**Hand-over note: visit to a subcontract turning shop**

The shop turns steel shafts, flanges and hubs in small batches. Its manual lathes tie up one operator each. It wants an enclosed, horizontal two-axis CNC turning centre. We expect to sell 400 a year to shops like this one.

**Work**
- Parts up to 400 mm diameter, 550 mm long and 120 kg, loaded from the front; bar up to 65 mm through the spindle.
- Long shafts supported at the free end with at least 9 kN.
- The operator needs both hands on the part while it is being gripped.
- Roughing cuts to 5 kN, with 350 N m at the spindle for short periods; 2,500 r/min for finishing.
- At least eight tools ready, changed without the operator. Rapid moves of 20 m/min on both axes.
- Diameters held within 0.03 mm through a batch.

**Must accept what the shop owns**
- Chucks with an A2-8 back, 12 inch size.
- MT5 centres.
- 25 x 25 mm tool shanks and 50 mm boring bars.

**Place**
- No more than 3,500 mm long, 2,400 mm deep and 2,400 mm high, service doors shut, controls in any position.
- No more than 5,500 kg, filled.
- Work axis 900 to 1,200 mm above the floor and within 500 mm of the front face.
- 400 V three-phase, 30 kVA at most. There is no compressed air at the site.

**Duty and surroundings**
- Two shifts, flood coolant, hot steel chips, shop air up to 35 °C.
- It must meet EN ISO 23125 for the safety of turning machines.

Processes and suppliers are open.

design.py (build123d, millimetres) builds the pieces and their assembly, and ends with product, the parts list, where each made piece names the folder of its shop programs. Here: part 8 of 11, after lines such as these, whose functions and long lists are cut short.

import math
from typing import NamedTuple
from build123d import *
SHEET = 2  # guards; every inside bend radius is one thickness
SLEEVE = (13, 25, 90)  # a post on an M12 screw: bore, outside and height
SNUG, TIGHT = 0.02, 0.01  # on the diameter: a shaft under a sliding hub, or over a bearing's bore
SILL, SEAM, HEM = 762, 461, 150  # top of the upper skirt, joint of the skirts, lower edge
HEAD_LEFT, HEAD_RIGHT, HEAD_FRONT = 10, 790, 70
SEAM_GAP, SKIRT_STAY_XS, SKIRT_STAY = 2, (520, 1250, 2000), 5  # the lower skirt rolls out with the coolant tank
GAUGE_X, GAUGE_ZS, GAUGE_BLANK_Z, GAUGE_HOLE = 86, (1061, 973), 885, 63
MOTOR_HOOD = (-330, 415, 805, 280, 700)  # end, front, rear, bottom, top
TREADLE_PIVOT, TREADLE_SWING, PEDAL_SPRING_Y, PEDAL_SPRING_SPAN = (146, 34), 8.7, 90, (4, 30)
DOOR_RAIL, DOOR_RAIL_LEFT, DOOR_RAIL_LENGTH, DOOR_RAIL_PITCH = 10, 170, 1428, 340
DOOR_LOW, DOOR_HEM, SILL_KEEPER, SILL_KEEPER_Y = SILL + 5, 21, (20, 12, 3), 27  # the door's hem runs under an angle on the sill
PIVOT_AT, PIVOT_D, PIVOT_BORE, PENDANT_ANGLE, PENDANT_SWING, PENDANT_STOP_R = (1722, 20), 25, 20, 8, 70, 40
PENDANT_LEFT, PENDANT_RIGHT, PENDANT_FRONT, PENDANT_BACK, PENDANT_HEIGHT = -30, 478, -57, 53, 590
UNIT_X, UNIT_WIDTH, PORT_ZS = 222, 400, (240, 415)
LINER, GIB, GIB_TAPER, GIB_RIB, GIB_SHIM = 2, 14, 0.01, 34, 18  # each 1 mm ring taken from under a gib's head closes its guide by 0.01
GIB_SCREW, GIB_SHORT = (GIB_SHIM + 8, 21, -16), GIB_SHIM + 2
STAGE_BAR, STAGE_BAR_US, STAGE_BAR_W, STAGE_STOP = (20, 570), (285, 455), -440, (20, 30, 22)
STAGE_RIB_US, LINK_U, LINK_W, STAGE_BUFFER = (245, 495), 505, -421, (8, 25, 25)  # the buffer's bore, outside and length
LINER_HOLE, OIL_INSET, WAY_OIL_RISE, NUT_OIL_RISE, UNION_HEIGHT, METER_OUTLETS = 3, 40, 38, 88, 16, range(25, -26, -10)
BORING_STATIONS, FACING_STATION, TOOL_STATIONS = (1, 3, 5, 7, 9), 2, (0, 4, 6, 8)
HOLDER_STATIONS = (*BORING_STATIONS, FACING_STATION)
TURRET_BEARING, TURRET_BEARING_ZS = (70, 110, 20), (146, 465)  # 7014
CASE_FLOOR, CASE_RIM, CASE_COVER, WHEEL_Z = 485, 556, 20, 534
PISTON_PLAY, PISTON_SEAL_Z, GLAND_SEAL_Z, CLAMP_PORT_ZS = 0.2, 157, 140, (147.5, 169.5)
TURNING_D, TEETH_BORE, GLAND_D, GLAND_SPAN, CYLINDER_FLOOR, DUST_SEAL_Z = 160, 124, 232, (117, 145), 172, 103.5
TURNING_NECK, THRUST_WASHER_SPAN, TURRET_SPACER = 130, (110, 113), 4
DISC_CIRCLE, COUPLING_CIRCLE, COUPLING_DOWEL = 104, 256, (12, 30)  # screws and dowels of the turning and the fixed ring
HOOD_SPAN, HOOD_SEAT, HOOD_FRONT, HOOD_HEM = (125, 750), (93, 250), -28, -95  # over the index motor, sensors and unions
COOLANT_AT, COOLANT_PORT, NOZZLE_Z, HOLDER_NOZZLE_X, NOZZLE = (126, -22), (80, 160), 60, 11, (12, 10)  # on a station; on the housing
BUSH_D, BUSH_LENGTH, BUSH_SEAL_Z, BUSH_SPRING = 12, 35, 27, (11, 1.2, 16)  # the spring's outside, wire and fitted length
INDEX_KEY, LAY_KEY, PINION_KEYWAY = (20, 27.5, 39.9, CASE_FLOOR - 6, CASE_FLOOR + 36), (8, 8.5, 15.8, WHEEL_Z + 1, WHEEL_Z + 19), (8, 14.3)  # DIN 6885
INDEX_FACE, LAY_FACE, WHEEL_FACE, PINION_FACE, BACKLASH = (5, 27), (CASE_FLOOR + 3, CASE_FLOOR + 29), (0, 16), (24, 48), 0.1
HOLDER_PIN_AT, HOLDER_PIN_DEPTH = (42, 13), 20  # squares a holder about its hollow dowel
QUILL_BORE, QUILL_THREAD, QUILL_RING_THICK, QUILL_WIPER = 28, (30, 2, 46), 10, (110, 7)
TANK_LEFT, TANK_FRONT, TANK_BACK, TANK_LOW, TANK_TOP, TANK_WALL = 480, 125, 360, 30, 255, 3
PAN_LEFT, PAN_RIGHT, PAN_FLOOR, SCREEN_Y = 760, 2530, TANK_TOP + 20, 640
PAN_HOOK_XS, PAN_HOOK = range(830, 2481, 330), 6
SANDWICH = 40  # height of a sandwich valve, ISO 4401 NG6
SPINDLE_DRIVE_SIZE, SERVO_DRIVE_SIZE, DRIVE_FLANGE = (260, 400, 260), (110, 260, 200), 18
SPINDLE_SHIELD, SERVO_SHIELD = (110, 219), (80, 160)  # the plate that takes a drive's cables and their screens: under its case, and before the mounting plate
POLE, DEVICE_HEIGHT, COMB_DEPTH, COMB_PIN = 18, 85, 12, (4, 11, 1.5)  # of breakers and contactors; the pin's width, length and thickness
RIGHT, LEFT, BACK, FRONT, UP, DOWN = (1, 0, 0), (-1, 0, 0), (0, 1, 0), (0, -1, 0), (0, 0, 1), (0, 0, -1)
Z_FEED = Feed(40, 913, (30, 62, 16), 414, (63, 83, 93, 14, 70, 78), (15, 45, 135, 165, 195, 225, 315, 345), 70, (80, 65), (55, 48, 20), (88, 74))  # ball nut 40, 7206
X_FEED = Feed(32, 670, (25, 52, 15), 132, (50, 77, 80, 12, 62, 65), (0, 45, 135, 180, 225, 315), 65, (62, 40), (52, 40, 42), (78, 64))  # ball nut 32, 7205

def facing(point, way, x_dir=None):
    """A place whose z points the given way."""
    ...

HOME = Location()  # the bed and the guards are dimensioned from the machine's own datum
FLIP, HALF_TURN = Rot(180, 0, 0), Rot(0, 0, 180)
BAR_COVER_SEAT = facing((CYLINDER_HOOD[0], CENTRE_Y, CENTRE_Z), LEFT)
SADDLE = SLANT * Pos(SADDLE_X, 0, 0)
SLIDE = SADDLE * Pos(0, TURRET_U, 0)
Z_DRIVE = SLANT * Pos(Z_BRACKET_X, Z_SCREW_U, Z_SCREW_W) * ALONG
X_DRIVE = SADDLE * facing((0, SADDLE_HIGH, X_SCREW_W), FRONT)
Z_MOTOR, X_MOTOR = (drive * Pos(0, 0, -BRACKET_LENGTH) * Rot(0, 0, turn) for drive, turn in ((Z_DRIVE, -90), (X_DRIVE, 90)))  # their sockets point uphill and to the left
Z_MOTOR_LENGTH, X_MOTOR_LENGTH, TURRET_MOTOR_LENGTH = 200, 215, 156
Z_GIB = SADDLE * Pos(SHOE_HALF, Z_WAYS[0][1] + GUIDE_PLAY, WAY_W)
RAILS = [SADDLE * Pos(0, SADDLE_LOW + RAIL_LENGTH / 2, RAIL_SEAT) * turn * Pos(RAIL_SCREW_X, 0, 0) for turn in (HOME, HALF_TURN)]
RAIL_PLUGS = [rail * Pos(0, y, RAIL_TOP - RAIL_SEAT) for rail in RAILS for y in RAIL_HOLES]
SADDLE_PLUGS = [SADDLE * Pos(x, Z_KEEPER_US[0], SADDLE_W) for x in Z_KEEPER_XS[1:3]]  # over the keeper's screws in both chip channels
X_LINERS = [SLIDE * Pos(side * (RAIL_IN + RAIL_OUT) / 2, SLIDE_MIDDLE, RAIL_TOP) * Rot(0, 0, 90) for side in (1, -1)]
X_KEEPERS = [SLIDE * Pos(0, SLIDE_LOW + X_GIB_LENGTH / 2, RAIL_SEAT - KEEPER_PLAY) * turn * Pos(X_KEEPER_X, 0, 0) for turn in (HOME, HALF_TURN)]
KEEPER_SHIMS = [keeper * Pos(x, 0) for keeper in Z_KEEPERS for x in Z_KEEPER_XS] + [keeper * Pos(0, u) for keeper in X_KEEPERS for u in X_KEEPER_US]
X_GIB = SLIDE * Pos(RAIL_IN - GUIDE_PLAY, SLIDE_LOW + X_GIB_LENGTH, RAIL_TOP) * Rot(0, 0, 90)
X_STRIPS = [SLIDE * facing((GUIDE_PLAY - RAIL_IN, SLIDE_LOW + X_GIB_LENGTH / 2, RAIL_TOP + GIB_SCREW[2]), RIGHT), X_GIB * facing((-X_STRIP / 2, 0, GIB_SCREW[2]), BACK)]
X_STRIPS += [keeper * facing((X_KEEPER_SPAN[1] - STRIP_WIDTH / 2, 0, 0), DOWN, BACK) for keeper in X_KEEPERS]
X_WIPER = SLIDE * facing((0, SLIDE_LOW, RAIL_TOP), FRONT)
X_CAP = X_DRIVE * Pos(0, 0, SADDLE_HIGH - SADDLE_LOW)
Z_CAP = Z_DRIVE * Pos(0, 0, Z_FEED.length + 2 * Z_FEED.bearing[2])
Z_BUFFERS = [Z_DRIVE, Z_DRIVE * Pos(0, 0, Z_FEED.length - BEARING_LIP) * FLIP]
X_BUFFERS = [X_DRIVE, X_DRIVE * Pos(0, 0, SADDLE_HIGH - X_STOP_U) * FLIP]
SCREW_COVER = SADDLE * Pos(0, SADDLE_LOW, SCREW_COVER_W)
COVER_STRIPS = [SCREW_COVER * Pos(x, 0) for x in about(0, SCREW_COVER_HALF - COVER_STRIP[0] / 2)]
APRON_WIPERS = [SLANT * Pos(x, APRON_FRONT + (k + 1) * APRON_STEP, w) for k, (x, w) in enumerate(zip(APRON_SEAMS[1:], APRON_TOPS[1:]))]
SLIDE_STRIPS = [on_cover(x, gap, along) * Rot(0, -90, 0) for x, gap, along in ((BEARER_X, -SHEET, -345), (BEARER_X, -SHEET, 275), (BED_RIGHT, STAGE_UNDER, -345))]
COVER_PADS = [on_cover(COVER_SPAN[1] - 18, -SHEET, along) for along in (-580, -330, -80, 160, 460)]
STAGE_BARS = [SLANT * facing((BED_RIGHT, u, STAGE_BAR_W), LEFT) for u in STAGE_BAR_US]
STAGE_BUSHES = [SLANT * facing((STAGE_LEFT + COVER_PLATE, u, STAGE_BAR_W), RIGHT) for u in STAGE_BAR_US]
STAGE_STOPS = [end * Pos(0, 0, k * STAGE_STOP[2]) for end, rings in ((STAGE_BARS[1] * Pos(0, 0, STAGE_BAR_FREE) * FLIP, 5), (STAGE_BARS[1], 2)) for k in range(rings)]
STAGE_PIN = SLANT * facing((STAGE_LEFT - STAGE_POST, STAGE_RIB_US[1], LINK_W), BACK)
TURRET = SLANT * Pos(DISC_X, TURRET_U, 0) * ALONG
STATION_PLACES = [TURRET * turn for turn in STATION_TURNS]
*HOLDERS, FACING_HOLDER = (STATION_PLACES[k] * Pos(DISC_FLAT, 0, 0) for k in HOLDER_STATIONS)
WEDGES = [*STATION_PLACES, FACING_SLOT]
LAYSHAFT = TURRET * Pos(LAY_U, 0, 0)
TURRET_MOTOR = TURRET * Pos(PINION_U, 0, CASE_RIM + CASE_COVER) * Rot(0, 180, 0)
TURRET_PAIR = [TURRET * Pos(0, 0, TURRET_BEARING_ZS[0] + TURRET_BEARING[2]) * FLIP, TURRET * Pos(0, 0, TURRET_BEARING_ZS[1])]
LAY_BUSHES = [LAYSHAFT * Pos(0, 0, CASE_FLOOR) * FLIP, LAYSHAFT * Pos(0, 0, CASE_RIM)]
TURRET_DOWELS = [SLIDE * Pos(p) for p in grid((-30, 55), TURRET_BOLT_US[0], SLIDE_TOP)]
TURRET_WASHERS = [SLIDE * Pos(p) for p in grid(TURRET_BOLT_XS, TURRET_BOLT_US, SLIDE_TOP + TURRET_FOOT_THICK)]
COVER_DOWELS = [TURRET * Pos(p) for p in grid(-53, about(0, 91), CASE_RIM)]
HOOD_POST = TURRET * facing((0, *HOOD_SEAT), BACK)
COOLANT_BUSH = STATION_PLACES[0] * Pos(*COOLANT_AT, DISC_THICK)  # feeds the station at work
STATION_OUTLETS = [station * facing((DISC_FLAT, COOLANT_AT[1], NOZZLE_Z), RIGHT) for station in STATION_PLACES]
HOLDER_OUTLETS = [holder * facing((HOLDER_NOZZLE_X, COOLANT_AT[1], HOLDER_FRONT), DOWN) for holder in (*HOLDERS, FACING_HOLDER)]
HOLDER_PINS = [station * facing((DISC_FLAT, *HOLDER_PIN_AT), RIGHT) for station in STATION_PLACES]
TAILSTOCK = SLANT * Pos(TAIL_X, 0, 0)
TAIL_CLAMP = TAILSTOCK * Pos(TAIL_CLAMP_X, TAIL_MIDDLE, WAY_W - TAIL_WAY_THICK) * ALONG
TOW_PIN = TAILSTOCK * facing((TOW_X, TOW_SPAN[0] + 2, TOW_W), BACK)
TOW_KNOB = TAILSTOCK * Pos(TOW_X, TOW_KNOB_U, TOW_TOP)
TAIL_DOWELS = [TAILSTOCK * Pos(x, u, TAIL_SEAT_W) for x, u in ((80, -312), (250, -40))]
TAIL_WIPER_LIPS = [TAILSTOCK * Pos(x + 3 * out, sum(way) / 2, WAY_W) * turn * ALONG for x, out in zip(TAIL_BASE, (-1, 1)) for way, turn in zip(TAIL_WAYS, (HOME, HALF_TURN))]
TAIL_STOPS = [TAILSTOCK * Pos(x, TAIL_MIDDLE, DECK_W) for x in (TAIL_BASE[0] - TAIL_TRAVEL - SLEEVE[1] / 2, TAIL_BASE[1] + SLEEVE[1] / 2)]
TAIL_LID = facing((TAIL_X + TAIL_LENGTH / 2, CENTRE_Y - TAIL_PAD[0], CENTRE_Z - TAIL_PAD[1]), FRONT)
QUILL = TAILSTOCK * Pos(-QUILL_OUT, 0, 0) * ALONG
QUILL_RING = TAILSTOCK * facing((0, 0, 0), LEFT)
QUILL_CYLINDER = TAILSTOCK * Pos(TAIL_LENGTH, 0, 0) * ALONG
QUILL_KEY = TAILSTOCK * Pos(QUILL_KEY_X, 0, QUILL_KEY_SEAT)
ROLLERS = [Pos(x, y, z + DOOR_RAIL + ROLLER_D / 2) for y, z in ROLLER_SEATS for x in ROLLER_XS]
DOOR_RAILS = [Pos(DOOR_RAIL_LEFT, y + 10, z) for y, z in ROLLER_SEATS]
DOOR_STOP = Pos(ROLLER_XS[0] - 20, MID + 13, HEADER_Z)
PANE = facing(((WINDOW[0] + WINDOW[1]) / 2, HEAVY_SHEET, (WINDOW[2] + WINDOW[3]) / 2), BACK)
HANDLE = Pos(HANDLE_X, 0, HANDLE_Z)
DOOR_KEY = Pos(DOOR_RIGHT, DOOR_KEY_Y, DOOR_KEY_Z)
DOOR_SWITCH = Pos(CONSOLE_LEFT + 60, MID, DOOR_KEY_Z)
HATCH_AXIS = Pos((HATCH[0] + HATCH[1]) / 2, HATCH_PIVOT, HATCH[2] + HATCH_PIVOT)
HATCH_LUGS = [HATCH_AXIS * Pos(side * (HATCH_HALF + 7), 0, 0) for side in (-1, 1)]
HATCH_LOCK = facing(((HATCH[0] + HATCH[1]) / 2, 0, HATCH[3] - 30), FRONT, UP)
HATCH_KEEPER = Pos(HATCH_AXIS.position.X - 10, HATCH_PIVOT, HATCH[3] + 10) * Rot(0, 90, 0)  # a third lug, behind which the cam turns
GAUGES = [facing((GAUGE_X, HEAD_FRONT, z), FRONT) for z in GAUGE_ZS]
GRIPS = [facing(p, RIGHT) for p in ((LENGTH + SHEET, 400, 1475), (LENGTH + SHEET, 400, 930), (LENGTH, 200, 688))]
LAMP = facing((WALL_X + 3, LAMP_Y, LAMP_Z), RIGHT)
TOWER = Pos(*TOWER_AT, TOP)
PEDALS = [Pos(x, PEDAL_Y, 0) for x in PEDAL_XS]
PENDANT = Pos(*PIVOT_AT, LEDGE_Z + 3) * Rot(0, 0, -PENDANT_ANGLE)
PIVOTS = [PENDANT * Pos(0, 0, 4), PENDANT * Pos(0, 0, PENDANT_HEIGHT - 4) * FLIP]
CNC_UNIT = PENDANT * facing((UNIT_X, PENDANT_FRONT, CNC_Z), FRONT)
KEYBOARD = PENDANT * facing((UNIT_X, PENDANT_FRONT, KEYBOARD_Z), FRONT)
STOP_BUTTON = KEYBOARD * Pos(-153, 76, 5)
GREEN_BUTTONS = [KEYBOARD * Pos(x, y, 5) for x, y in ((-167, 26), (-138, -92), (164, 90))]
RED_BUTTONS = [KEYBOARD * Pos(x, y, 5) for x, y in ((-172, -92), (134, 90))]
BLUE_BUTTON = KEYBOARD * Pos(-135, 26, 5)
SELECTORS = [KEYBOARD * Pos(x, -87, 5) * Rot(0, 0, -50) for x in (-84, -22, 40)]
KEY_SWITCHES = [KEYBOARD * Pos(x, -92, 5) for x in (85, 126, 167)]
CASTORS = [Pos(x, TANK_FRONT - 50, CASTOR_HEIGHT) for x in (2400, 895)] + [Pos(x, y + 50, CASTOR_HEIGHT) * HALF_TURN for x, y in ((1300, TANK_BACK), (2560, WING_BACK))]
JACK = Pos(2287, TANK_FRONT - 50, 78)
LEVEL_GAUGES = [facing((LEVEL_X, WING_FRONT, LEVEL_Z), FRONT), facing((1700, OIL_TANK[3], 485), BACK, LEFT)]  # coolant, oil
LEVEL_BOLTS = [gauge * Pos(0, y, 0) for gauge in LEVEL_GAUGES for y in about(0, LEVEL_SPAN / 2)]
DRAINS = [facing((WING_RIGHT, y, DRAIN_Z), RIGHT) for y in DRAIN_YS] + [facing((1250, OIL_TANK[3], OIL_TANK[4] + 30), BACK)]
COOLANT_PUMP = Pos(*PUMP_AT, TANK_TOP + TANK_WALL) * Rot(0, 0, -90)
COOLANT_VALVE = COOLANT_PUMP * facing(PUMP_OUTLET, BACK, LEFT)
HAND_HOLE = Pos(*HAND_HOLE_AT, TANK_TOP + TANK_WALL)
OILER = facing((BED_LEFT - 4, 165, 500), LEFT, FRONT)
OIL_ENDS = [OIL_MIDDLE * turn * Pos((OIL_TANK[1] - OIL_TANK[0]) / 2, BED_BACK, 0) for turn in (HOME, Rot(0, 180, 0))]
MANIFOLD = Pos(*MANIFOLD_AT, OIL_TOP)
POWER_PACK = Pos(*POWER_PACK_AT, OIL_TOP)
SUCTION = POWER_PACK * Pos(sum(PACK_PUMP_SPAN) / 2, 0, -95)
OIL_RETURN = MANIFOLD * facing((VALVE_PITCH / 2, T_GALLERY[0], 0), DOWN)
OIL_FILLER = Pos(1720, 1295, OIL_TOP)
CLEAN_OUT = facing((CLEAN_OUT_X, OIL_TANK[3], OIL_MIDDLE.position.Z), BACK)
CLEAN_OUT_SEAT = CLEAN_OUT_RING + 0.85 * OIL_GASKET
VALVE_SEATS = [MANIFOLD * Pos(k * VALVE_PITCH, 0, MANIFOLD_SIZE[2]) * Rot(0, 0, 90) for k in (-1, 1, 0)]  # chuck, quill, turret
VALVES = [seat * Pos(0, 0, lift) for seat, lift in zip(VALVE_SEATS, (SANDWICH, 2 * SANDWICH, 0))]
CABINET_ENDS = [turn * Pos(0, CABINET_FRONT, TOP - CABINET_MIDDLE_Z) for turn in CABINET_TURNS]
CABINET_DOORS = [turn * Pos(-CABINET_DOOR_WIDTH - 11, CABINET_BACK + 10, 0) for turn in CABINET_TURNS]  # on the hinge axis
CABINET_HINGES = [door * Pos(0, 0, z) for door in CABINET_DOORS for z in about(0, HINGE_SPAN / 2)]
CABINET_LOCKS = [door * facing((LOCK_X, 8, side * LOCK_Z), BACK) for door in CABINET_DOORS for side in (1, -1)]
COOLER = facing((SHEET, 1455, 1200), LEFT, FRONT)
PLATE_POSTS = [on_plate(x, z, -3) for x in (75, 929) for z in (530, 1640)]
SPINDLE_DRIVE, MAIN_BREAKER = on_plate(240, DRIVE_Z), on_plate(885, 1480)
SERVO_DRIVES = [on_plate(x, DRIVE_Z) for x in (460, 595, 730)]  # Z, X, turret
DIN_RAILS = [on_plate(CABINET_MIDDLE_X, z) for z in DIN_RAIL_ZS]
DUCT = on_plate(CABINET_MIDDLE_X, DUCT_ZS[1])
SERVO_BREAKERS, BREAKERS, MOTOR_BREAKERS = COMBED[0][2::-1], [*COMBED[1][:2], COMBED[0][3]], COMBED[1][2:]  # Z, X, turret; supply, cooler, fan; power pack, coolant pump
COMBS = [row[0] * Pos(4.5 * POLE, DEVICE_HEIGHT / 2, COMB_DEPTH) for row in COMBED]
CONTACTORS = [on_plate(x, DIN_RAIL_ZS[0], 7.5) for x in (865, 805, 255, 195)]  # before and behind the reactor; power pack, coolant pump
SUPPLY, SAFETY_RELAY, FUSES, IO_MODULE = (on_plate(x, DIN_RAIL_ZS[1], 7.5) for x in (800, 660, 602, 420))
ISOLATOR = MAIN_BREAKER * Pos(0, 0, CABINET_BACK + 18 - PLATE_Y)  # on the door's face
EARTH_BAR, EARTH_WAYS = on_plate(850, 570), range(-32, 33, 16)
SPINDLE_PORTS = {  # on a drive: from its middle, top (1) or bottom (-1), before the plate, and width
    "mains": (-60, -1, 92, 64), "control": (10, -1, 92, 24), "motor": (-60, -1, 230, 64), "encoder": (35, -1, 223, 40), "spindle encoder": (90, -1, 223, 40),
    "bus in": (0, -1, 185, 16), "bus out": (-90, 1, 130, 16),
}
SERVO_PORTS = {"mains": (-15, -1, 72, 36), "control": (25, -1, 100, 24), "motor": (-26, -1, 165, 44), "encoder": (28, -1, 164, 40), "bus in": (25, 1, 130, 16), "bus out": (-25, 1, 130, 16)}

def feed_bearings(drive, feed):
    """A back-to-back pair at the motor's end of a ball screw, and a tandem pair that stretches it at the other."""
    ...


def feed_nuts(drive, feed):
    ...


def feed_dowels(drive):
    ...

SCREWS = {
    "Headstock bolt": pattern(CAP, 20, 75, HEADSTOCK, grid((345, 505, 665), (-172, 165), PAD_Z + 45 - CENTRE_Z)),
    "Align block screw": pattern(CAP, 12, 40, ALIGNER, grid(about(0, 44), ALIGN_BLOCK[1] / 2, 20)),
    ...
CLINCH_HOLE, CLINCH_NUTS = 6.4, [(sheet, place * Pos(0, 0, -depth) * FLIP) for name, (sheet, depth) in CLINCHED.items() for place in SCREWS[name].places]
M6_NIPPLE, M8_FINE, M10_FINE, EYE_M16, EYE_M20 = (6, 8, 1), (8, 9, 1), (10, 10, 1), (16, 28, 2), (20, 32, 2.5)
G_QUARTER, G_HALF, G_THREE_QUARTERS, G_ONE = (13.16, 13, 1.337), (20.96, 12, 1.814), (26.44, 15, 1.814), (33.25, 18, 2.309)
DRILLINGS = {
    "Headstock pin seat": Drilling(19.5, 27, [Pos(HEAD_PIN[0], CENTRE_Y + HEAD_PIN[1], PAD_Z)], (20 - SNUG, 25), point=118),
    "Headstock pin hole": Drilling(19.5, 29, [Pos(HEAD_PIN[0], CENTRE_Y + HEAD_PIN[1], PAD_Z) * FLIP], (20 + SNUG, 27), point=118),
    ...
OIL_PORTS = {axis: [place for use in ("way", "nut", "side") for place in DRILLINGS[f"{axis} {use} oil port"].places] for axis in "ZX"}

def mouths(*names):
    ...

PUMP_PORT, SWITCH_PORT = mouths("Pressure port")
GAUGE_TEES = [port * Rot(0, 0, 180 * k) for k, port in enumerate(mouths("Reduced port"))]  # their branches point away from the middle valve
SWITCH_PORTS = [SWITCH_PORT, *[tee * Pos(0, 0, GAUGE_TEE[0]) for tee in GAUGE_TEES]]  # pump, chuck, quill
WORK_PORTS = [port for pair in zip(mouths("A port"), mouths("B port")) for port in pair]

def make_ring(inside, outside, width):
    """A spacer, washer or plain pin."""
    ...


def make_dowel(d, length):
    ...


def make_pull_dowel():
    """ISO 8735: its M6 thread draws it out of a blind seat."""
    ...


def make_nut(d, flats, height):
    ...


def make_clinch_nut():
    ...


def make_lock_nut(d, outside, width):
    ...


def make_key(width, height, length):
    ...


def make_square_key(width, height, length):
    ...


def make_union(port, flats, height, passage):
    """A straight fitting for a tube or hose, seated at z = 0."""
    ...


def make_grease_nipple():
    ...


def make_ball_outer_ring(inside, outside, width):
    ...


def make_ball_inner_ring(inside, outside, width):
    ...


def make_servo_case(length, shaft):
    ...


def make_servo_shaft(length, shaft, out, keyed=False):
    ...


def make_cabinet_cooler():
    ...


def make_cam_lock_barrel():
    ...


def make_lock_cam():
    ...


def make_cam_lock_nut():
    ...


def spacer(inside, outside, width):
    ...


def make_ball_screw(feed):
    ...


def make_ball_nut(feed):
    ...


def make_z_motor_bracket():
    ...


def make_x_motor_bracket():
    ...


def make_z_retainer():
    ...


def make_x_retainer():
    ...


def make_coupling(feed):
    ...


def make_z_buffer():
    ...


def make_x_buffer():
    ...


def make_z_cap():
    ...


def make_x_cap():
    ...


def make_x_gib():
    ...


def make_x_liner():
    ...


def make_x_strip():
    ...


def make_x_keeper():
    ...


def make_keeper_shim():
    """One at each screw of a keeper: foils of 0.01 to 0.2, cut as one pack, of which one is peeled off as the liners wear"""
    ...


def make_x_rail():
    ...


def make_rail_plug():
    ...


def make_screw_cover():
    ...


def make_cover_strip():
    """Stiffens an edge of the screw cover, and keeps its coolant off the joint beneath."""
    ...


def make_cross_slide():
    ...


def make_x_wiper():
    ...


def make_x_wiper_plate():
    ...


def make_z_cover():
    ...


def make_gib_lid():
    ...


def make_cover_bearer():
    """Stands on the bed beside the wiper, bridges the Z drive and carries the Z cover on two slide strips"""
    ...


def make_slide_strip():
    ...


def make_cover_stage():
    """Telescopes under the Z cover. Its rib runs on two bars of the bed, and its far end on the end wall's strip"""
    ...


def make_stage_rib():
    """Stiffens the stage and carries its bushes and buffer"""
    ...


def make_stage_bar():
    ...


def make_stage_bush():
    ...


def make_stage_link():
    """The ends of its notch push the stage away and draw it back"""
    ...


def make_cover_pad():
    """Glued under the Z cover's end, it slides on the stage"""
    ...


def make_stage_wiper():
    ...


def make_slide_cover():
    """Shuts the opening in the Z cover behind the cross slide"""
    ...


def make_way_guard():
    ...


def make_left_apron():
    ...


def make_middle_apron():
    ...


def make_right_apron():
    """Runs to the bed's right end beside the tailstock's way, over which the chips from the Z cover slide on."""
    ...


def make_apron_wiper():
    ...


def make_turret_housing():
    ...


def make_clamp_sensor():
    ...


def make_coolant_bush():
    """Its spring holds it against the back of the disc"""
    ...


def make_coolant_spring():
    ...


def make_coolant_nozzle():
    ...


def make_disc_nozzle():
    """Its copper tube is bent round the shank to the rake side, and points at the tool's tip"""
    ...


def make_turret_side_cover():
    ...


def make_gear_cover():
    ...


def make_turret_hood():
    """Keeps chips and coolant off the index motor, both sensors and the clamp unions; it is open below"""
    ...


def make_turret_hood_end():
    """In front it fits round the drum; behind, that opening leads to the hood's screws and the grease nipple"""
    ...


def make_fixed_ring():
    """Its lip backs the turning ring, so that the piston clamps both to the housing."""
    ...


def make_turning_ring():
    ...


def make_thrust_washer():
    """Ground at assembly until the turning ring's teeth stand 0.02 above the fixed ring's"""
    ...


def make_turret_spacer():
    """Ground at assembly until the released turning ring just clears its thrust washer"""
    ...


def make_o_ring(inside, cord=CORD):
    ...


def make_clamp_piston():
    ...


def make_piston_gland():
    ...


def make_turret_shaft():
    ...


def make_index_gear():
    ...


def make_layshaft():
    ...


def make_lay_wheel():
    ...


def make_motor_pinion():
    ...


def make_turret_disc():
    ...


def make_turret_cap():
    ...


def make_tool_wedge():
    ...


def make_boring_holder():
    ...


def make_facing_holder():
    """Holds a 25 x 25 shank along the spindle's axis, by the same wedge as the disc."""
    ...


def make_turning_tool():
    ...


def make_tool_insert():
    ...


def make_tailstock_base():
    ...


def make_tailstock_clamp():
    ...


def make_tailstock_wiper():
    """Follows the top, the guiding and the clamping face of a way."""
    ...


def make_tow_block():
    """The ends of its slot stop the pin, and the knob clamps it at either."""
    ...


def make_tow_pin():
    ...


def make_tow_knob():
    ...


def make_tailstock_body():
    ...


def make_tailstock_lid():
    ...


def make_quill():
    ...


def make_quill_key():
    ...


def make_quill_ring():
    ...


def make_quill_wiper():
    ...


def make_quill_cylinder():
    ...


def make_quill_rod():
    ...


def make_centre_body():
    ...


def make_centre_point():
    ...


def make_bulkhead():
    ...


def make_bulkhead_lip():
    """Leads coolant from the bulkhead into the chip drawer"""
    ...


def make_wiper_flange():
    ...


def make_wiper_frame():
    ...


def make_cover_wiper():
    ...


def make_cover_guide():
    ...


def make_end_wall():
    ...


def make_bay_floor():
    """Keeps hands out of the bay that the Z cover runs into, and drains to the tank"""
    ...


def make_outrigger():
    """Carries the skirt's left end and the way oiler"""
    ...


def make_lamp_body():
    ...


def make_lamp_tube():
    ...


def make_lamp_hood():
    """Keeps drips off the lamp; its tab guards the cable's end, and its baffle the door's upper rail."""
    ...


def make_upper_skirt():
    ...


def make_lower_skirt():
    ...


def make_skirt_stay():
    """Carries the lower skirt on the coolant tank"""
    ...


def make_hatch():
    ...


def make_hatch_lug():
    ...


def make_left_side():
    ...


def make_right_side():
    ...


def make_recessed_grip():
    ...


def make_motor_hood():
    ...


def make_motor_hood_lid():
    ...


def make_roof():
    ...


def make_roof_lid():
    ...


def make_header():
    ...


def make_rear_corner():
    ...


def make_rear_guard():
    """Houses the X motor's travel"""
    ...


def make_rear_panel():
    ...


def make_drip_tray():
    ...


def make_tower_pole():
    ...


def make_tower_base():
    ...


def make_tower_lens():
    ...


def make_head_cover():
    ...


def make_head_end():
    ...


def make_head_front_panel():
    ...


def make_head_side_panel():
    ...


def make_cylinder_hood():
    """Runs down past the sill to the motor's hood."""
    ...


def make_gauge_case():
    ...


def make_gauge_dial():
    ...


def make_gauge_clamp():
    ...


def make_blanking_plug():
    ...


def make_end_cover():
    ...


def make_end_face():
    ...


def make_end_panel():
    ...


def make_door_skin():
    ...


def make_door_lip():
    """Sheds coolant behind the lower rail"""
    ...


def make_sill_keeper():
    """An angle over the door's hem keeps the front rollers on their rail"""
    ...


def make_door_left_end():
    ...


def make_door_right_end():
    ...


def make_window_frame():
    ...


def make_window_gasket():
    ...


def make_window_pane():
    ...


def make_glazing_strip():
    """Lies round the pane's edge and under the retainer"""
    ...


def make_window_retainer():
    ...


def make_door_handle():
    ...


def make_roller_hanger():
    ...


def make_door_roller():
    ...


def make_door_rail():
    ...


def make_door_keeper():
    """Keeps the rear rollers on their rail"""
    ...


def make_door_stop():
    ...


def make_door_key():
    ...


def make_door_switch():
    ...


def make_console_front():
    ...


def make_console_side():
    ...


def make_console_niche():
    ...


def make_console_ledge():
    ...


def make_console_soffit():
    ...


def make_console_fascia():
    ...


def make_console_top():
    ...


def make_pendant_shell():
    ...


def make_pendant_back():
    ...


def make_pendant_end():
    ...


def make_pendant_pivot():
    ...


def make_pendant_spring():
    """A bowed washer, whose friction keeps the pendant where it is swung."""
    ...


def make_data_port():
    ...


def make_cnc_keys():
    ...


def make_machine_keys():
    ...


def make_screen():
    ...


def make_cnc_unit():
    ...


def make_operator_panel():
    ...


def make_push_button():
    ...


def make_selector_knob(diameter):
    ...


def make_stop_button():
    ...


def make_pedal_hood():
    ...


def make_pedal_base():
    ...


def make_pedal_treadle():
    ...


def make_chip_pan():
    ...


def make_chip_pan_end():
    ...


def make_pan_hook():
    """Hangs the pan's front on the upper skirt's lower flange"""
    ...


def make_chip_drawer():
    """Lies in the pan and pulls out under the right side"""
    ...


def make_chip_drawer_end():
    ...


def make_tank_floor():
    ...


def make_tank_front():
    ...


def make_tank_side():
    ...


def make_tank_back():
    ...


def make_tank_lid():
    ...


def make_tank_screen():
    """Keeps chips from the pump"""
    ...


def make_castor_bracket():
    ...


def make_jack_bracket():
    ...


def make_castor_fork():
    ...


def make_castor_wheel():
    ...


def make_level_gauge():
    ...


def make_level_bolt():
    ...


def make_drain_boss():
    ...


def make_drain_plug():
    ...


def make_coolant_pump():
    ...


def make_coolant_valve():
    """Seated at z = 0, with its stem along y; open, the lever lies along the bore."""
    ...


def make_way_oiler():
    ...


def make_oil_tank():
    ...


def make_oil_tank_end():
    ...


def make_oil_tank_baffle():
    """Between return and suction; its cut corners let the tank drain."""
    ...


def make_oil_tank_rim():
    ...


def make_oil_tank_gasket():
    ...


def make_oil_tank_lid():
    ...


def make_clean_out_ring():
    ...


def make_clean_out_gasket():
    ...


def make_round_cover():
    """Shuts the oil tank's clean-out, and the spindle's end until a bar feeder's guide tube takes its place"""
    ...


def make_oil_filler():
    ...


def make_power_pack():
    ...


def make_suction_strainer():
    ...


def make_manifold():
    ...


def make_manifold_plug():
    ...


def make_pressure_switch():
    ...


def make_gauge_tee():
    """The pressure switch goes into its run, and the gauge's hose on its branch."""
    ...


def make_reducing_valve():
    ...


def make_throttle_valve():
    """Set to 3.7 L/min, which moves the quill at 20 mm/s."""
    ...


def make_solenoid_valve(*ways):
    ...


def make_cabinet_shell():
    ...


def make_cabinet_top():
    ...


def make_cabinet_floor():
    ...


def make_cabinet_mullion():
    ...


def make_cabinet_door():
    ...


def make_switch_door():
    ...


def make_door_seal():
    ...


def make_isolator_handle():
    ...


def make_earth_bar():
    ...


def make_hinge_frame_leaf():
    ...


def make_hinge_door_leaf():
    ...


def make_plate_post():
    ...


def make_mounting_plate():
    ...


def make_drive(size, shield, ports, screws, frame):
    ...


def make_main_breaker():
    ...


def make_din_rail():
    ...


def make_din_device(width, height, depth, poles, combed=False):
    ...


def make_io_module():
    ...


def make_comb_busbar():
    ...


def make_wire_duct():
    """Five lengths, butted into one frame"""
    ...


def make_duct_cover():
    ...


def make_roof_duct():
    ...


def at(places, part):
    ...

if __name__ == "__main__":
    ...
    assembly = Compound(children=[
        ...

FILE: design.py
        Z_DRIVE * make_ball_screw(Z_FEED),  # Z ball screw-1
        Z_DRIVE * Pos(0, 0, Z_FEED.nut_z) * make_ball_nut(Z_FEED),  # Z ball nut-1
        *at(KEEPER_SHIMS, make_keeper_shim()),  # Keeper shim
        *at(Z_BUFFERS, make_z_buffer()),  # Z buffer
        *at([gib * facing((0, *GIB_SCREW[1:]), RIGHT) for gib in (Z_GIB, X_GIB)], make_ring(6.1, 12, GIB_SHIM)),  # Feed gib shim
        Z_DRIVE * make_z_motor_bracket(),  # Z motor bracket-1
        *at([place * Pos(0, 0, -12) for place in (*feed_dowels(Z_DRIVE), *feed_dowels(X_DRIVE), *COVER_DOWELS)] + [HOLDER_PINS[k] * Pos(0, 0, -HOLDER_PIN_DEPTH) for k in HOLDER_STATIONS], make_dowel(8, 32)),  # Short dowel
        *at(OIL_PORTS["Z"] + OIL_PORTS["X"], make_union(M8_FINE, 10, UNION_HEIGHT, 3)),  # Feed oil union
        feed_nuts(Z_DRIVE, Z_FEED)[0] * make_z_retainer(),  # Z retainer-1
        *at(feed_bearings(Z_DRIVE, Z_FEED), make_ball_outer_ring(*Z_FEED.bearing)),  # Z bearing outer ring
        *at(feed_bearings(Z_DRIVE, Z_FEED), make_ball_inner_ring(*Z_FEED.bearing)),  # Z bearing inner ring
        *at(feed_nuts(Z_DRIVE, Z_FEED), make_lock_nut(30, 45, 12)),  # Z lock nut
        Z_DRIVE * make_coupling(Z_FEED),  # Z coupling-1
        Z_CAP * make_z_cap(),  # Z cap-1
        Z_MOTOR * make_servo_case(Z_MOTOR_LENGTH, 24),  # Z motor case-1
        Z_MOTOR * make_servo_shaft(Z_MOTOR_LENGTH, 24, 58),  # Z motor shaft-1
        HOME * make_z_cover(),  # Z cover-1
        SADDLE * make_gib_lid(),  # Gib lid-1
        HOME * make_cover_stage(),  # Cover stage-1
        HOME * make_stage_rib(),  # Stage rib-1
        *at(STAGE_BARS, make_stage_bar()),  # Stage bar
        *at(STAGE_BUSHES, make_stage_bush()),  # Stage bush
        *at(STAGE_STOPS, make_ring(*STAGE_STOP)),  # Stage stop
        STAGE_PIN * make_ring(*STAGE_BUFFER),  # Stage buffer-1
        SADDLE * make_stage_link(),  # Stage link-1
        HOME * make_stage_wiper(),  # Stage wiper-1
        *at(COVER_PADS, make_cover_pad()),  # Cover pad
        HOME * make_cover_bearer(),  # Cover bearer-1
        *at(SLIDE_STRIPS, make_slide_strip()),  # Slide strip
        HOME * make_way_guard(),  # Way guard-1
        HOME * make_left_apron(),  # Left apron-1
        HOME * make_middle_apron(),  # Middle apron-1
        HOME * make_right_apron(),  # Right apron-1
        *at(APRON_WIPERS, make_apron_wiper()),  # Apron wiper
        *at(RAILS, make_x_rail()),  # X rail
        *at(RAIL_PLUGS + SADDLE_PLUGS, make_rail_plug()),  # Rail plug
        SCREW_COVER * make_screw_cover(),  # Screw cover-1
        *at(COVER_STRIPS, make_cover_strip()),  # Cover strip
        X_CAP * make_x_cap(),  # X cap-1
        SLIDE * make_cross_slide(),  # Cross slide-1
        *at(X_LINERS, make_x_liner()),  # X liner
        *at(X_KEEPERS, make_x_keeper()),  # X keeper
        *at(X_BUFFERS, make_x_buffer()),  # X buffer
        X_GIB * make_x_gib(),  # X gib-1
        *at(X_STRIPS, make_x_strip()),  # X strip
        X_WIPER * make_x_wiper(),  # X wiper-1
        X_WIPER * make_x_wiper_plate(),  # X wiper plate-1
        SLIDE * make_slide_cover(),  # Slide cover-1
        X_DRIVE * make_ball_screw(X_FEED),  # X ball screw-1
        X_DRIVE * Pos(0, 0, X_FEED.nut_z) * make_ball_nut(X_FEED),  # X ball nut-1
        X_DRIVE * make_x_motor_bracket(),  # X motor bracket-1
        feed_nuts(X_DRIVE, X_FEED)[0] * make_x_retainer(),  # X retainer-1
        *at(feed_bearings(X_DRIVE, X_FEED), make_ball_outer_ring(*X_FEED.bearing)),  # X bearing outer ring
        *at(feed_bearings(X_DRIVE, X_FEED), make_ball_inner_ring(*X_FEED.bearing)),  # X bearing inner ring
        *at(feed_nuts(X_DRIVE, X_FEED), make_lock_nut(25, 40, 12)),  # X lock nut
        X_DRIVE * make_coupling(X_FEED),  # X coupling-1
        X_MOTOR * make_servo_case(X_MOTOR_LENGTH, 24),  # X motor case-1
        X_MOTOR * make_servo_shaft(X_MOTOR_LENGTH, 24, 58),  # X motor shaft-1
        TURRET * make_turret_housing(),  # Turret housing-1
        *at(TURRET_WASHERS, make_ring(17, 30, 3)),  # Turret washer
        TURRET * make_gear_cover(),  # Gear cover-1
        TURRET * make_fixed_ring(),  # Fixed ring-1
        TURRET * make_piston_gland(),  # Piston gland-1
        TURRET * make_clamp_piston(),  # Clamp piston-1
        TURRET * Pos(0, 0, PISTON_SEAL_Z) * make_o_ring(218),  # Outer piston seal-1
        TURRET * Pos(0, 0, PISTON_SEAL_Z) * make_o_ring(181),  # Inner piston seal-1
        TURRET * Pos(0, 0, GLAND_SEAL_Z) * make_o_ring(226),  # Outer gland seal-1
        TURRET * Pos(0, 0, DUST_SEAL_Z) * make_o_ring(129),  # Coupling seal-1
        *at(mouths("Grease port", "Way grease port", "Quill grease port"), make_grease_nipple()),  # Grease nipple
        *at(DRILLINGS["Clamp port"].places, make_union(M10_FINE, 14, UNION_HEIGHT, 4)),  # Clamp union
        *at(DRILLINGS["Clamp sensor"].places, make_clamp_sensor()),  # Clamp sensor
        COOLANT_BUSH * make_coolant_bush(),  # Coolant bush-1
        COOLANT_BUSH * Pos(0, 0, BUSH_SEAL_Z) * make_o_ring(9.5, 1.5),  # Coolant bush seal-1
        COOLANT_BUSH * Pos(0, 0, BUSH_LENGTH) * make_coolant_spring(),  # Coolant spring-1
        *at([STATION_OUTLETS[k] * Pos(0, 0, -NOZZLE[1]) for k in HOLDER_STATIONS], spacer(7, NOZZLE[0] + TIGHT, 16)),  # Holder dowel
        *at([STATION_OUTLETS[k] for k in TOOL_STATIONS], make_disc_nozzle()),  # Disc nozzle
        *at(HOLDER_OUTLETS, make_coolant_nozzle()),  # Coolant nozzle
        TURRET * make_turret_side_cover(),  # Turret side cover-1
        TURRET * make_turret_hood(),  # Turret hood-1
        *at([TURRET * Pos(0, 0, z) for z in (HOOD_SPAN[0], HOOD_SPAN[1] - SHEET)], make_turret_hood_end()),  # Turret hood end
        *at([HOOD_POST, *TAIL_STOPS], make_ring(*SLEEVE)),  # Spacer sleeve
        *at([place * Pos(0, 0, -seat.mouth[1]) for seat in map(DRILLINGS.get, ("Piston pin seat", "Disc dowel seat", "Ring dowel seat")) for place in seat.places], make_dowel(*COUPLING_DOWEL)),  # Coupling dowel
        *at([place * Pos(0, 0, -depth) for places, depth in ((TURRET_DOWELS, 15), (TAIL_DOWELS, 20)) for place in places], make_pull_dowel()),  # Long dowel
        TURRET * make_turning_ring(),  # Turning ring-1
        TURRET * Pos(0, 0, THRUST_WASHER_SPAN[0]) * make_thrust_washer(),  # Thrust washer-1
        TURRET * Pos(0, 0, TURRET_BEARING_ZS[0] - TURRET_SPACER) * make_turret_spacer(),  # Turret spacer-1
        TURRET * make_turret_shaft(),  # Turret shaft-1
        *at(TURRET_PAIR, make_ball_outer_ring(*TURRET_BEARING)),  # Turret bearing outer ring
        *at(TURRET_PAIR, make_ball_inner_ring(*TURRET_BEARING)),  # Turret bearing inner ring
        TURRET * Pos(0, INDEX_KEY[1], INDEX_KEY[3] + INDEX_KEY[0] / 2) * make_square_key(INDEX_KEY[0], 12, 22),  # Index key-1
        TURRET * Pos(0, 0, CASE_FLOOR) * make_index_gear(),  # Index gear-1
        *at([TURRET * Pos(0, 0, CASE_FLOOR + INDEX_FACE[1]), QUILL * Pos(0, 0, -8) * FLIP], make_lock_nut(70, 92, 18)),  # Ring nut
        *at(LAY_BUSHES, make_ring(20, 26, 15)),  # Lay bush
        LAYSHAFT * make_layshaft(),  # Layshaft-1
        LAYSHAFT * Pos(0, LAY_KEY[1], LAY_KEY[3]) * make_key(8, 7, 18),  # Lay key-1
        LAYSHAFT * Pos(0, 0, WHEEL_Z) * make_lay_wheel(),  # Lay wheel-1
        TURRET_MOTOR * make_motor_pinion(),  # Motor pinion-1
        TURRET_MOTOR * make_servo_case(TURRET_MOTOR_LENGTH, 22),  # Turret motor case-1
        TURRET_MOTOR * make_servo_shaft(TURRET_MOTOR_LENGTH, 22, 55, keyed=True),  # Turret motor shaft-1
        TURRET * make_turret_disc(),  # Turret disc-1
        TURRET * make_turret_cap(),  # Turret cap-1
        *at(WEDGES, make_tool_wedge()),  # Tool wedge
        *at(HOLDERS, make_boring_holder()),  # Boring holder
        FACING_HOLDER * make_facing_holder(),  # Facing holder-1
        *at([STATION_PLACES[k] for k in TOOL_STATIONS], make_turning_tool()),  # Turning tool
        *at([STATION_PLACES[k] for k in TOOL_STATIONS], make_tool_insert()),  # Tool insert
        TAILSTOCK * make_tailstock_base(),  # Tailstock base-1
        TAIL_CLAMP * make_tailstock_clamp(),  # Tailstock clamp-1
        TAILSTOCK * make_tow_block(),  # Tow block-1
        TOW_PIN * make_tow_pin(),  # Tow pin-1
        TOW_KNOB * make_tow_knob(),  # Tow knob-1
        TAILSTOCK * make_tailstock_body(),  # Tailstock body-1
        *at(TAIL_WIPER_LIPS, make_tailstock_wiper()),  # Tailstock wiper
        *at([place * Pos(0, 0, -3) for place in SCREWS["Tailstock clamp bolt"].places], make_ring(21, 37, 3)),  # Tailstock washer
        TAIL_LID * make_tailstock_lid(),  # Tailstock lid-1
        QUILL_RING * make_quill_ring(),  # Quill ring-1
        QUILL * make_quill(),  # Quill-1
        QUILL_KEY * make_quill_key(),  # Quill key-1
        QUILL_RING * Pos(0, 0, QUILL_RING_THICK) * make_quill_wiper(),  # Quill wiper-1
        *at([*mouths("Coolant port", "Quill port", "Gauge port"), PUMP_PORT, *WORK_PORTS], make_union(G_QUARTER, 19, UNION_HEIGHT, 7)),  # Hose union
        QUILL_CYLINDER * make_quill_cylinder(),  # Quill cylinder-1
        QUILL_CYLINDER * make_quill_rod(),  # Quill rod-1
        QUILL * make_centre_body(),  # Centre body-1
        QUILL * make_centre_point(),  # Centre point-1
        HOME * make_bulkhead(),  # Bulkhead-1
        HOME * make_bulkhead_lip(),  # Bulkhead lip-1
        HOME * make_wiper_frame(),  # Wiper frame-1
        HOME * make_wiper_flange(),  # Wiper flange-1
        HOME * make_cover_wiper(),  # Cover wiper-1
        HOME * make_cover_guide(),  # Cover guide-1
        HOME * make_end_wall(),  # End wall-1
        HOME * make_bay_floor(),  # Bay floor-1
        HOME * make_outrigger(),  # Outrigger-1
        LAMP * make_lamp_body(),  # Lamp body-1
        LAMP * make_lamp_tube(),  # Lamp tube-1
        HOME * make_lamp_hood(),  # Lamp hood-1
        HOME * make_upper_skirt(),  # Upper skirt-1
        HOME * make_lower_skirt(),  # Lower skirt-1
        *at([Pos(x, 0, 0) for x in SKIRT_STAY_XS], make_skirt_stay()),  # Skirt stay
        HOME * make_left_side(),  # Left side-1
        HOME * make_right_side(),  # Right side-1
        HOME * make_motor_hood(),  # Motor hood-1
        HOME * make_roof(),  # Roof-1
        HOME * make_roof_lid(),  # Roof lid-1
        HOME * make_roof_duct(),  # Roof duct-1
        *at([place for _, place in CLINCH_NUTS], make_clinch_nut()),  # Clinch nut
        HOME * make_header(),  # Header-1
        HOME * make_rear_corner(),  # Rear corner-1
        HOME * make_rear_guard(),  # Rear guard-1
        HOME * make_rear_panel(),  # Rear panel-1
        HOME * make_drip_tray(),  # Drip tray-1
        *at([Pos(0, 0, z) for z in (MOTOR_HOOD[3] - SHEET, MOTOR_HOOD[4])], make_motor_hood_lid()),  # Motor hood lid
        HATCH_AXIS * make_hatch(),  # Hatch-1
        *at([*HATCH_LUGS, HATCH_KEEPER], make_hatch_lug()),  # Hatch lug
        *at([HATCH_LOCK, *CABINET_LOCKS], make_cam_lock_barrel()),  # Cam lock
        *at([HATCH_LOCK, *CABINET_LOCKS], make_lock_cam()),  # Lock cam
        *at([HATCH_LOCK, *CABINET_LOCKS], make_cam_lock_nut()),  # Cam lock nut
        *at(GRIPS, make_recessed_grip()),  # Recessed grip
        TOWER * make_tower_pole(),  # Tower pole-1
        TOWER * make_tower_base(),  # Tower base-1
        TOWER * make_tower_lens(),  # Tower lens-1
        HOME * make_head_cover(),  # Head cover-1
        HOME * make_head_end(),  # Head end-1
        HOME * make_head_front_panel(),  # Head front panel-1
        HOME * make_head_side_panel(),  # Head side panel-1
        HOME * make_cylinder_hood(),  # Cylinder hood-1
        *at([*[seat * Pos(0, 0, -CLEAN_OUT_SEAT) for seat in (BAR_COVER_SEAT, HAND_HOLE)], CLEAN_OUT], make_round_cover()),  # Round cover
        HOME * make_end_cover(),  # End cover-1
        HOME * make_end_face(),  # End face-1
        HOME * make_end_panel(),  # End panel-1
        *at(GAUGES, make_gauge_case()),  # Gauge case
        *at(GAUGES, make_gauge_dial()),  # Gauge dial
        *at(GAUGES, make_gauge_clamp()),  # Gauge clamp
        facing((GAUGE_X, HEAD_FRONT, GAUGE_BLANK_Z), FRONT) * make_blanking_plug(),  # Blanking plug-1
        HOME * make_door_skin(),  # Door skin-1
        HOME * make_door_lip(),  # Door lip-1
        Pos(DOOR_RAIL_LEFT, SILL_KEEPER_Y, SILL + SILL_KEEPER[1]) * FLIP * make_sill_keeper(),  # Sill keeper-1
        HOME * make_door_left_end(),  # Door left end-1
        HOME * make_door_right_end(),  # Door right end-1
        PANE * make_window_frame(),  # Window frame-1
        PANE * make_window_gasket(),  # Window gasket-1
        PANE * make_window_pane(),  # Window pane-1
        PANE * make_glazing_strip(),  # Glazing strip-1
        PANE * make_window_retainer(),  # Window retainer-1
        HANDLE * make_door_handle(),  # Door handle-1
        *at(ROLLERS, make_roller_hanger()),  # Roller hanger
        *at(ROLLERS, make_door_roller()),  # Door roller
        *at(DOOR_RAILS, make_door_rail()),  # Door rail
        HOME * make_door_keeper(),  # Door keeper-1
        DOOR_STOP * make_door_stop(),  # Door stop-1
        DOOR_KEY * make_door_key(),  # Door key-1
        DOOR_SWITCH * make_door_switch(),  # Door switch-1
        HOME * make_console_front(),  # Console front-1
        HOME * make_console_side(),  # Console side-1
        HOME * make_console_niche(),  # Console niche-1

        HOME * make_console_ledge(),  # Console ledge-1
        HOME * make_console_soffit(),  # Console soffit-1
        HOME * make_console_fascia(),  # Console fascia-1
        HOME * make_console_top(),  # Console top-1
        PENDANT * make_pendant_shell(),  # Pendant shell-1
        PENDANT * make_pendant_back(),  # Pendant back-1
        *at([PENDANT * Pos(0, 0, z) for z in (0, PENDANT_HEIGHT - 4)], make_pendant_end()),  # Pendant end
        *at(PIVOTS, make_pendant_pivot()),  # Pendant pivot
        PENDANT * Pos(0, 0, -3) * make_ring(PIVOT_D, 50, 3),  # Pivot washer-1
        PENDANT * Pos(0, 0, PENDANT_HEIGHT) * make_pendant_spring(),  # Pendant spring-1
        *at([PENDANT * Pos(PENDANT_RIGHT, 0, z) for z in PORT_ZS], make_data_port()),  # Data port
        CNC_UNIT * make_cnc_unit(),  # CNC unit-1
        CNC_UNIT * make_screen(),  # Screen-1
        CNC_UNIT * make_cnc_keys(),  # CNC keys-1
        KEYBOARD * make_operator_panel(),  # Operator panel-1
        KEYBOARD * make_machine_keys(),  # Machine keys-1
        STOP_BUTTON * make_ring(22, 52, 2),  # Stop collar-1
        STOP_BUTTON * make_stop_button(),  # Emergency stop-1
        *at(GREEN_BUTTONS, make_push_button()),  # Green button
        *at(RED_BUTTONS, make_push_button()),  # Red button
        BLUE_BUTTON * make_push_button(),  # Blue button-1
        *at(SELECTORS, make_selector_knob(34)),  # Override knob
        *at(KEY_SWITCHES, make_selector_knob(20)),  # Key switch
        *at(PEDALS, make_pedal_hood()),  # Pedal hood
        *at(PEDALS, make_pedal_base()),  # Pedal base
        *at(PEDALS, make_pedal_treadle()),  # Pedal treadle
        *at([pedal * Pos(0, PEDAL_SPRING_Y, PEDAL_SPRING_SPAN[0]) for pedal in PEDALS], make_ring(12.8, 16, PEDAL_SPRING_SPAN[1] - PEDAL_SPRING_SPAN[0])),  # Pedal spring
        HOME * make_chip_pan(),  # Chip pan-1
        Pos(PAN_LEFT - SHEET, 0, 0) * make_chip_pan_end(),  # Chip pan end-1
        *at([Pos(x, 0, 0) for x in PAN_HOOK_XS], make_pan_hook()),  # Pan hook
        HOME * make_chip_drawer(),  # Chip drawer-1
        *at([Pos(x, 0, 0) for x in (PAN_LEFT, PAN_RIGHT - SHEET)], make_chip_drawer_end()),  # Chip drawer end
        HOME * make_tank_floor(),  # Tank floor-1
        HOME * make_tank_front(),  # Tank front-1
        HOME * make_tank_side(),  # Tank side-1
        HOME * make_tank_back(),  # Tank back-1
        HOME * make_tank_lid(),  # Tank lid-1
        HOME * make_tank_screen(),  # Tank screen-1
        *at(CASTORS, make_castor_bracket()),  # Castor bracket
        JACK * make_jack_bracket(),  # Jack bracket-1
        *at([JACK * Pos(0, 0, z) for z in (-10.8, 6)], make_nut(12, 18, 10.8)),  # Jack nut
        *at(CASTORS, make_castor_fork()),  # Castor fork
        *at(CASTORS, make_castor_wheel()),  # Castor wheel
        *at(LEVEL_GAUGES, make_level_gauge()),  # Level gauge
        *at(LEVEL_BOLTS, make_level_bolt()),  # Level bolt
        *at([bolt * Pos(0, 0, -TANK_WALL - 5) for bolt in LEVEL_BOLTS], make_nut(10, 16, 5)),  # Level nut
        *at(DRAINS, make_drain_boss()),  # Drain boss
        *at(DRAINS, make_drain_plug()),  # Drain plug
        COOLANT_PUMP * make_coolant_pump(),  # Coolant pump-1
        COOLANT_VALVE * make_coolant_valve(),  # Coolant valve-1
        OILER * make_way_oiler(),  # Way oiler-1
        HOME * make_oil_tank(),  # Oil tank-1
        *at(OIL_ENDS, make_oil_tank_end()),  # Oil tank end
        HOME * make_oil_tank_baffle(),  # Oil tank baffle-1
        HOME * make_oil_tank_rim(),  # Oil tank rim-1
        HOME * make_oil_tank_gasket(),  # Oil tank gasket-1
        HOME * make_oil_tank_lid(),  # Oil tank lid-1
        OIL_FILLER * make_oil_filler(),  # Oil filler-1
        POWER_PACK * make_power_pack(),  # Power pack-1
        SUCTION * make_suction_strainer(),  # Suction strainer-1
        CLEAN_OUT * make_clean_out_ring(),  # Clean out ring-1
        CLEAN_OUT * make_clean_out_gasket(),  # Clean out gasket-1
        MANIFOLD * make_manifold(),  # Manifold-1
        *at(mouths("Gallery", "Return link"), make_manifold_plug()),  # Manifold plug
        *at(SWITCH_PORTS, make_pressure_switch()),  # Pressure switch
        *at(GAUGE_TEES, make_gauge_tee()),  # Gauge tee
        OIL_RETURN * Pos(0, 0, 2 - G_QUARTER[1]) * make_ring(9, G_QUARTER[0], 200),  # Return pipe-1
        *at(VALVE_SEATS[:2], make_reducing_valve()),  # Reducing valve
        VALVE_SEATS[1] * Pos(0, 0, SANDWICH) * make_throttle_valve(),  # Throttle valve-1
        *at(VALVES[::2], make_solenoid_valve("PA", "BT")),  # Solenoid valve
        VALVES[1] * make_solenoid_valve("AT", "BT"),  # Quill valve-1
        HOME * make_cabinet_shell(),  # Cabinet shell-1
        CABINET_ENDS[0] * make_cabinet_top(),  # Cabinet top-1
        CABINET_ENDS[1] * make_cabinet_floor(),  # Cabinet floor-1
        HOME * make_cabinet_mullion(),  # Cabinet mullion-1
        CABINET_DOORS[0] * make_cabinet_door(),  # Cabinet door-1
        CABINET_DOORS[1] * make_switch_door(),  # Switch door-1
        *at(CABINET_DOORS, make_door_seal()),  # Door seal
        *at(CABINET_HINGES, make_hinge_frame_leaf()),  # Hinge frame leaf
        *at(CABINET_HINGES, make_hinge_door_leaf()),  # Hinge door leaf
        *at(PLATE_POSTS, make_plate_post()),  # Plate post
        HOME * make_mounting_plate(),  # Mounting plate-1
        SPINDLE_DRIVE * make_drive(SPINDLE_DRIVE_SIZE, SPINDLE_SHIELD, SPINDLE_PORTS, "Spindle drive screw", SPINDLE_DRIVE),  # Spindle drive-1
        *at(SERVO_DRIVES, make_drive(SERVO_DRIVE_SIZE, SERVO_SHIELD, SERVO_PORTS, "Servo drive screw", SERVO_DRIVES[0])),  # Servo drive
        COOLER * make_cabinet_cooler(),  # Cabinet cooler-1
        MAIN_BREAKER * make_main_breaker(),  # Main breaker-1
        ISOLATOR * make_isolator_handle(),  # Isolator handle-1
        EARTH_BAR * make_earth_bar(),  # Earth bar-1
        *at(DIN_RAILS, make_din_rail()),  # DIN rail
        DUCT * make_wire_duct(),  # Wire duct-1
        DUCT * make_duct_cover(),  # Duct cover-1
        *at(COMBS, make_comb_busbar()),  # Comb busbar
        *at(BREAKERS, make_din_device(3 * POLE, DEVICE_HEIGHT, 70, 3, combed=True)),  # Circuit breaker
        *at(SERVO_BREAKERS, make_din_device(3 * POLE, DEVICE_HEIGHT, 72, 3, combed=True)),  # Servo breaker
        *at(MOTOR_BREAKERS, make_din_device(3 * POLE, DEVICE_HEIGHT, 100, 3, combed=True)),  # Motor breaker
        FUSES * make_din_device(36, 90, 98, 4),  # Fuse module-1
        *at(CONTACTORS, make_din_device(3 * POLE, DEVICE_HEIGHT, 95, 3)),  # Contactor
        SUPPLY * make_din_device(85, 125, 125, 6),  # Power supply-1
        SAFETY_RELAY * make_din_device(45, 100, 115, 6),  # Safety relay-1
        IO_MODULE * make_io_module(),  # IO module-1
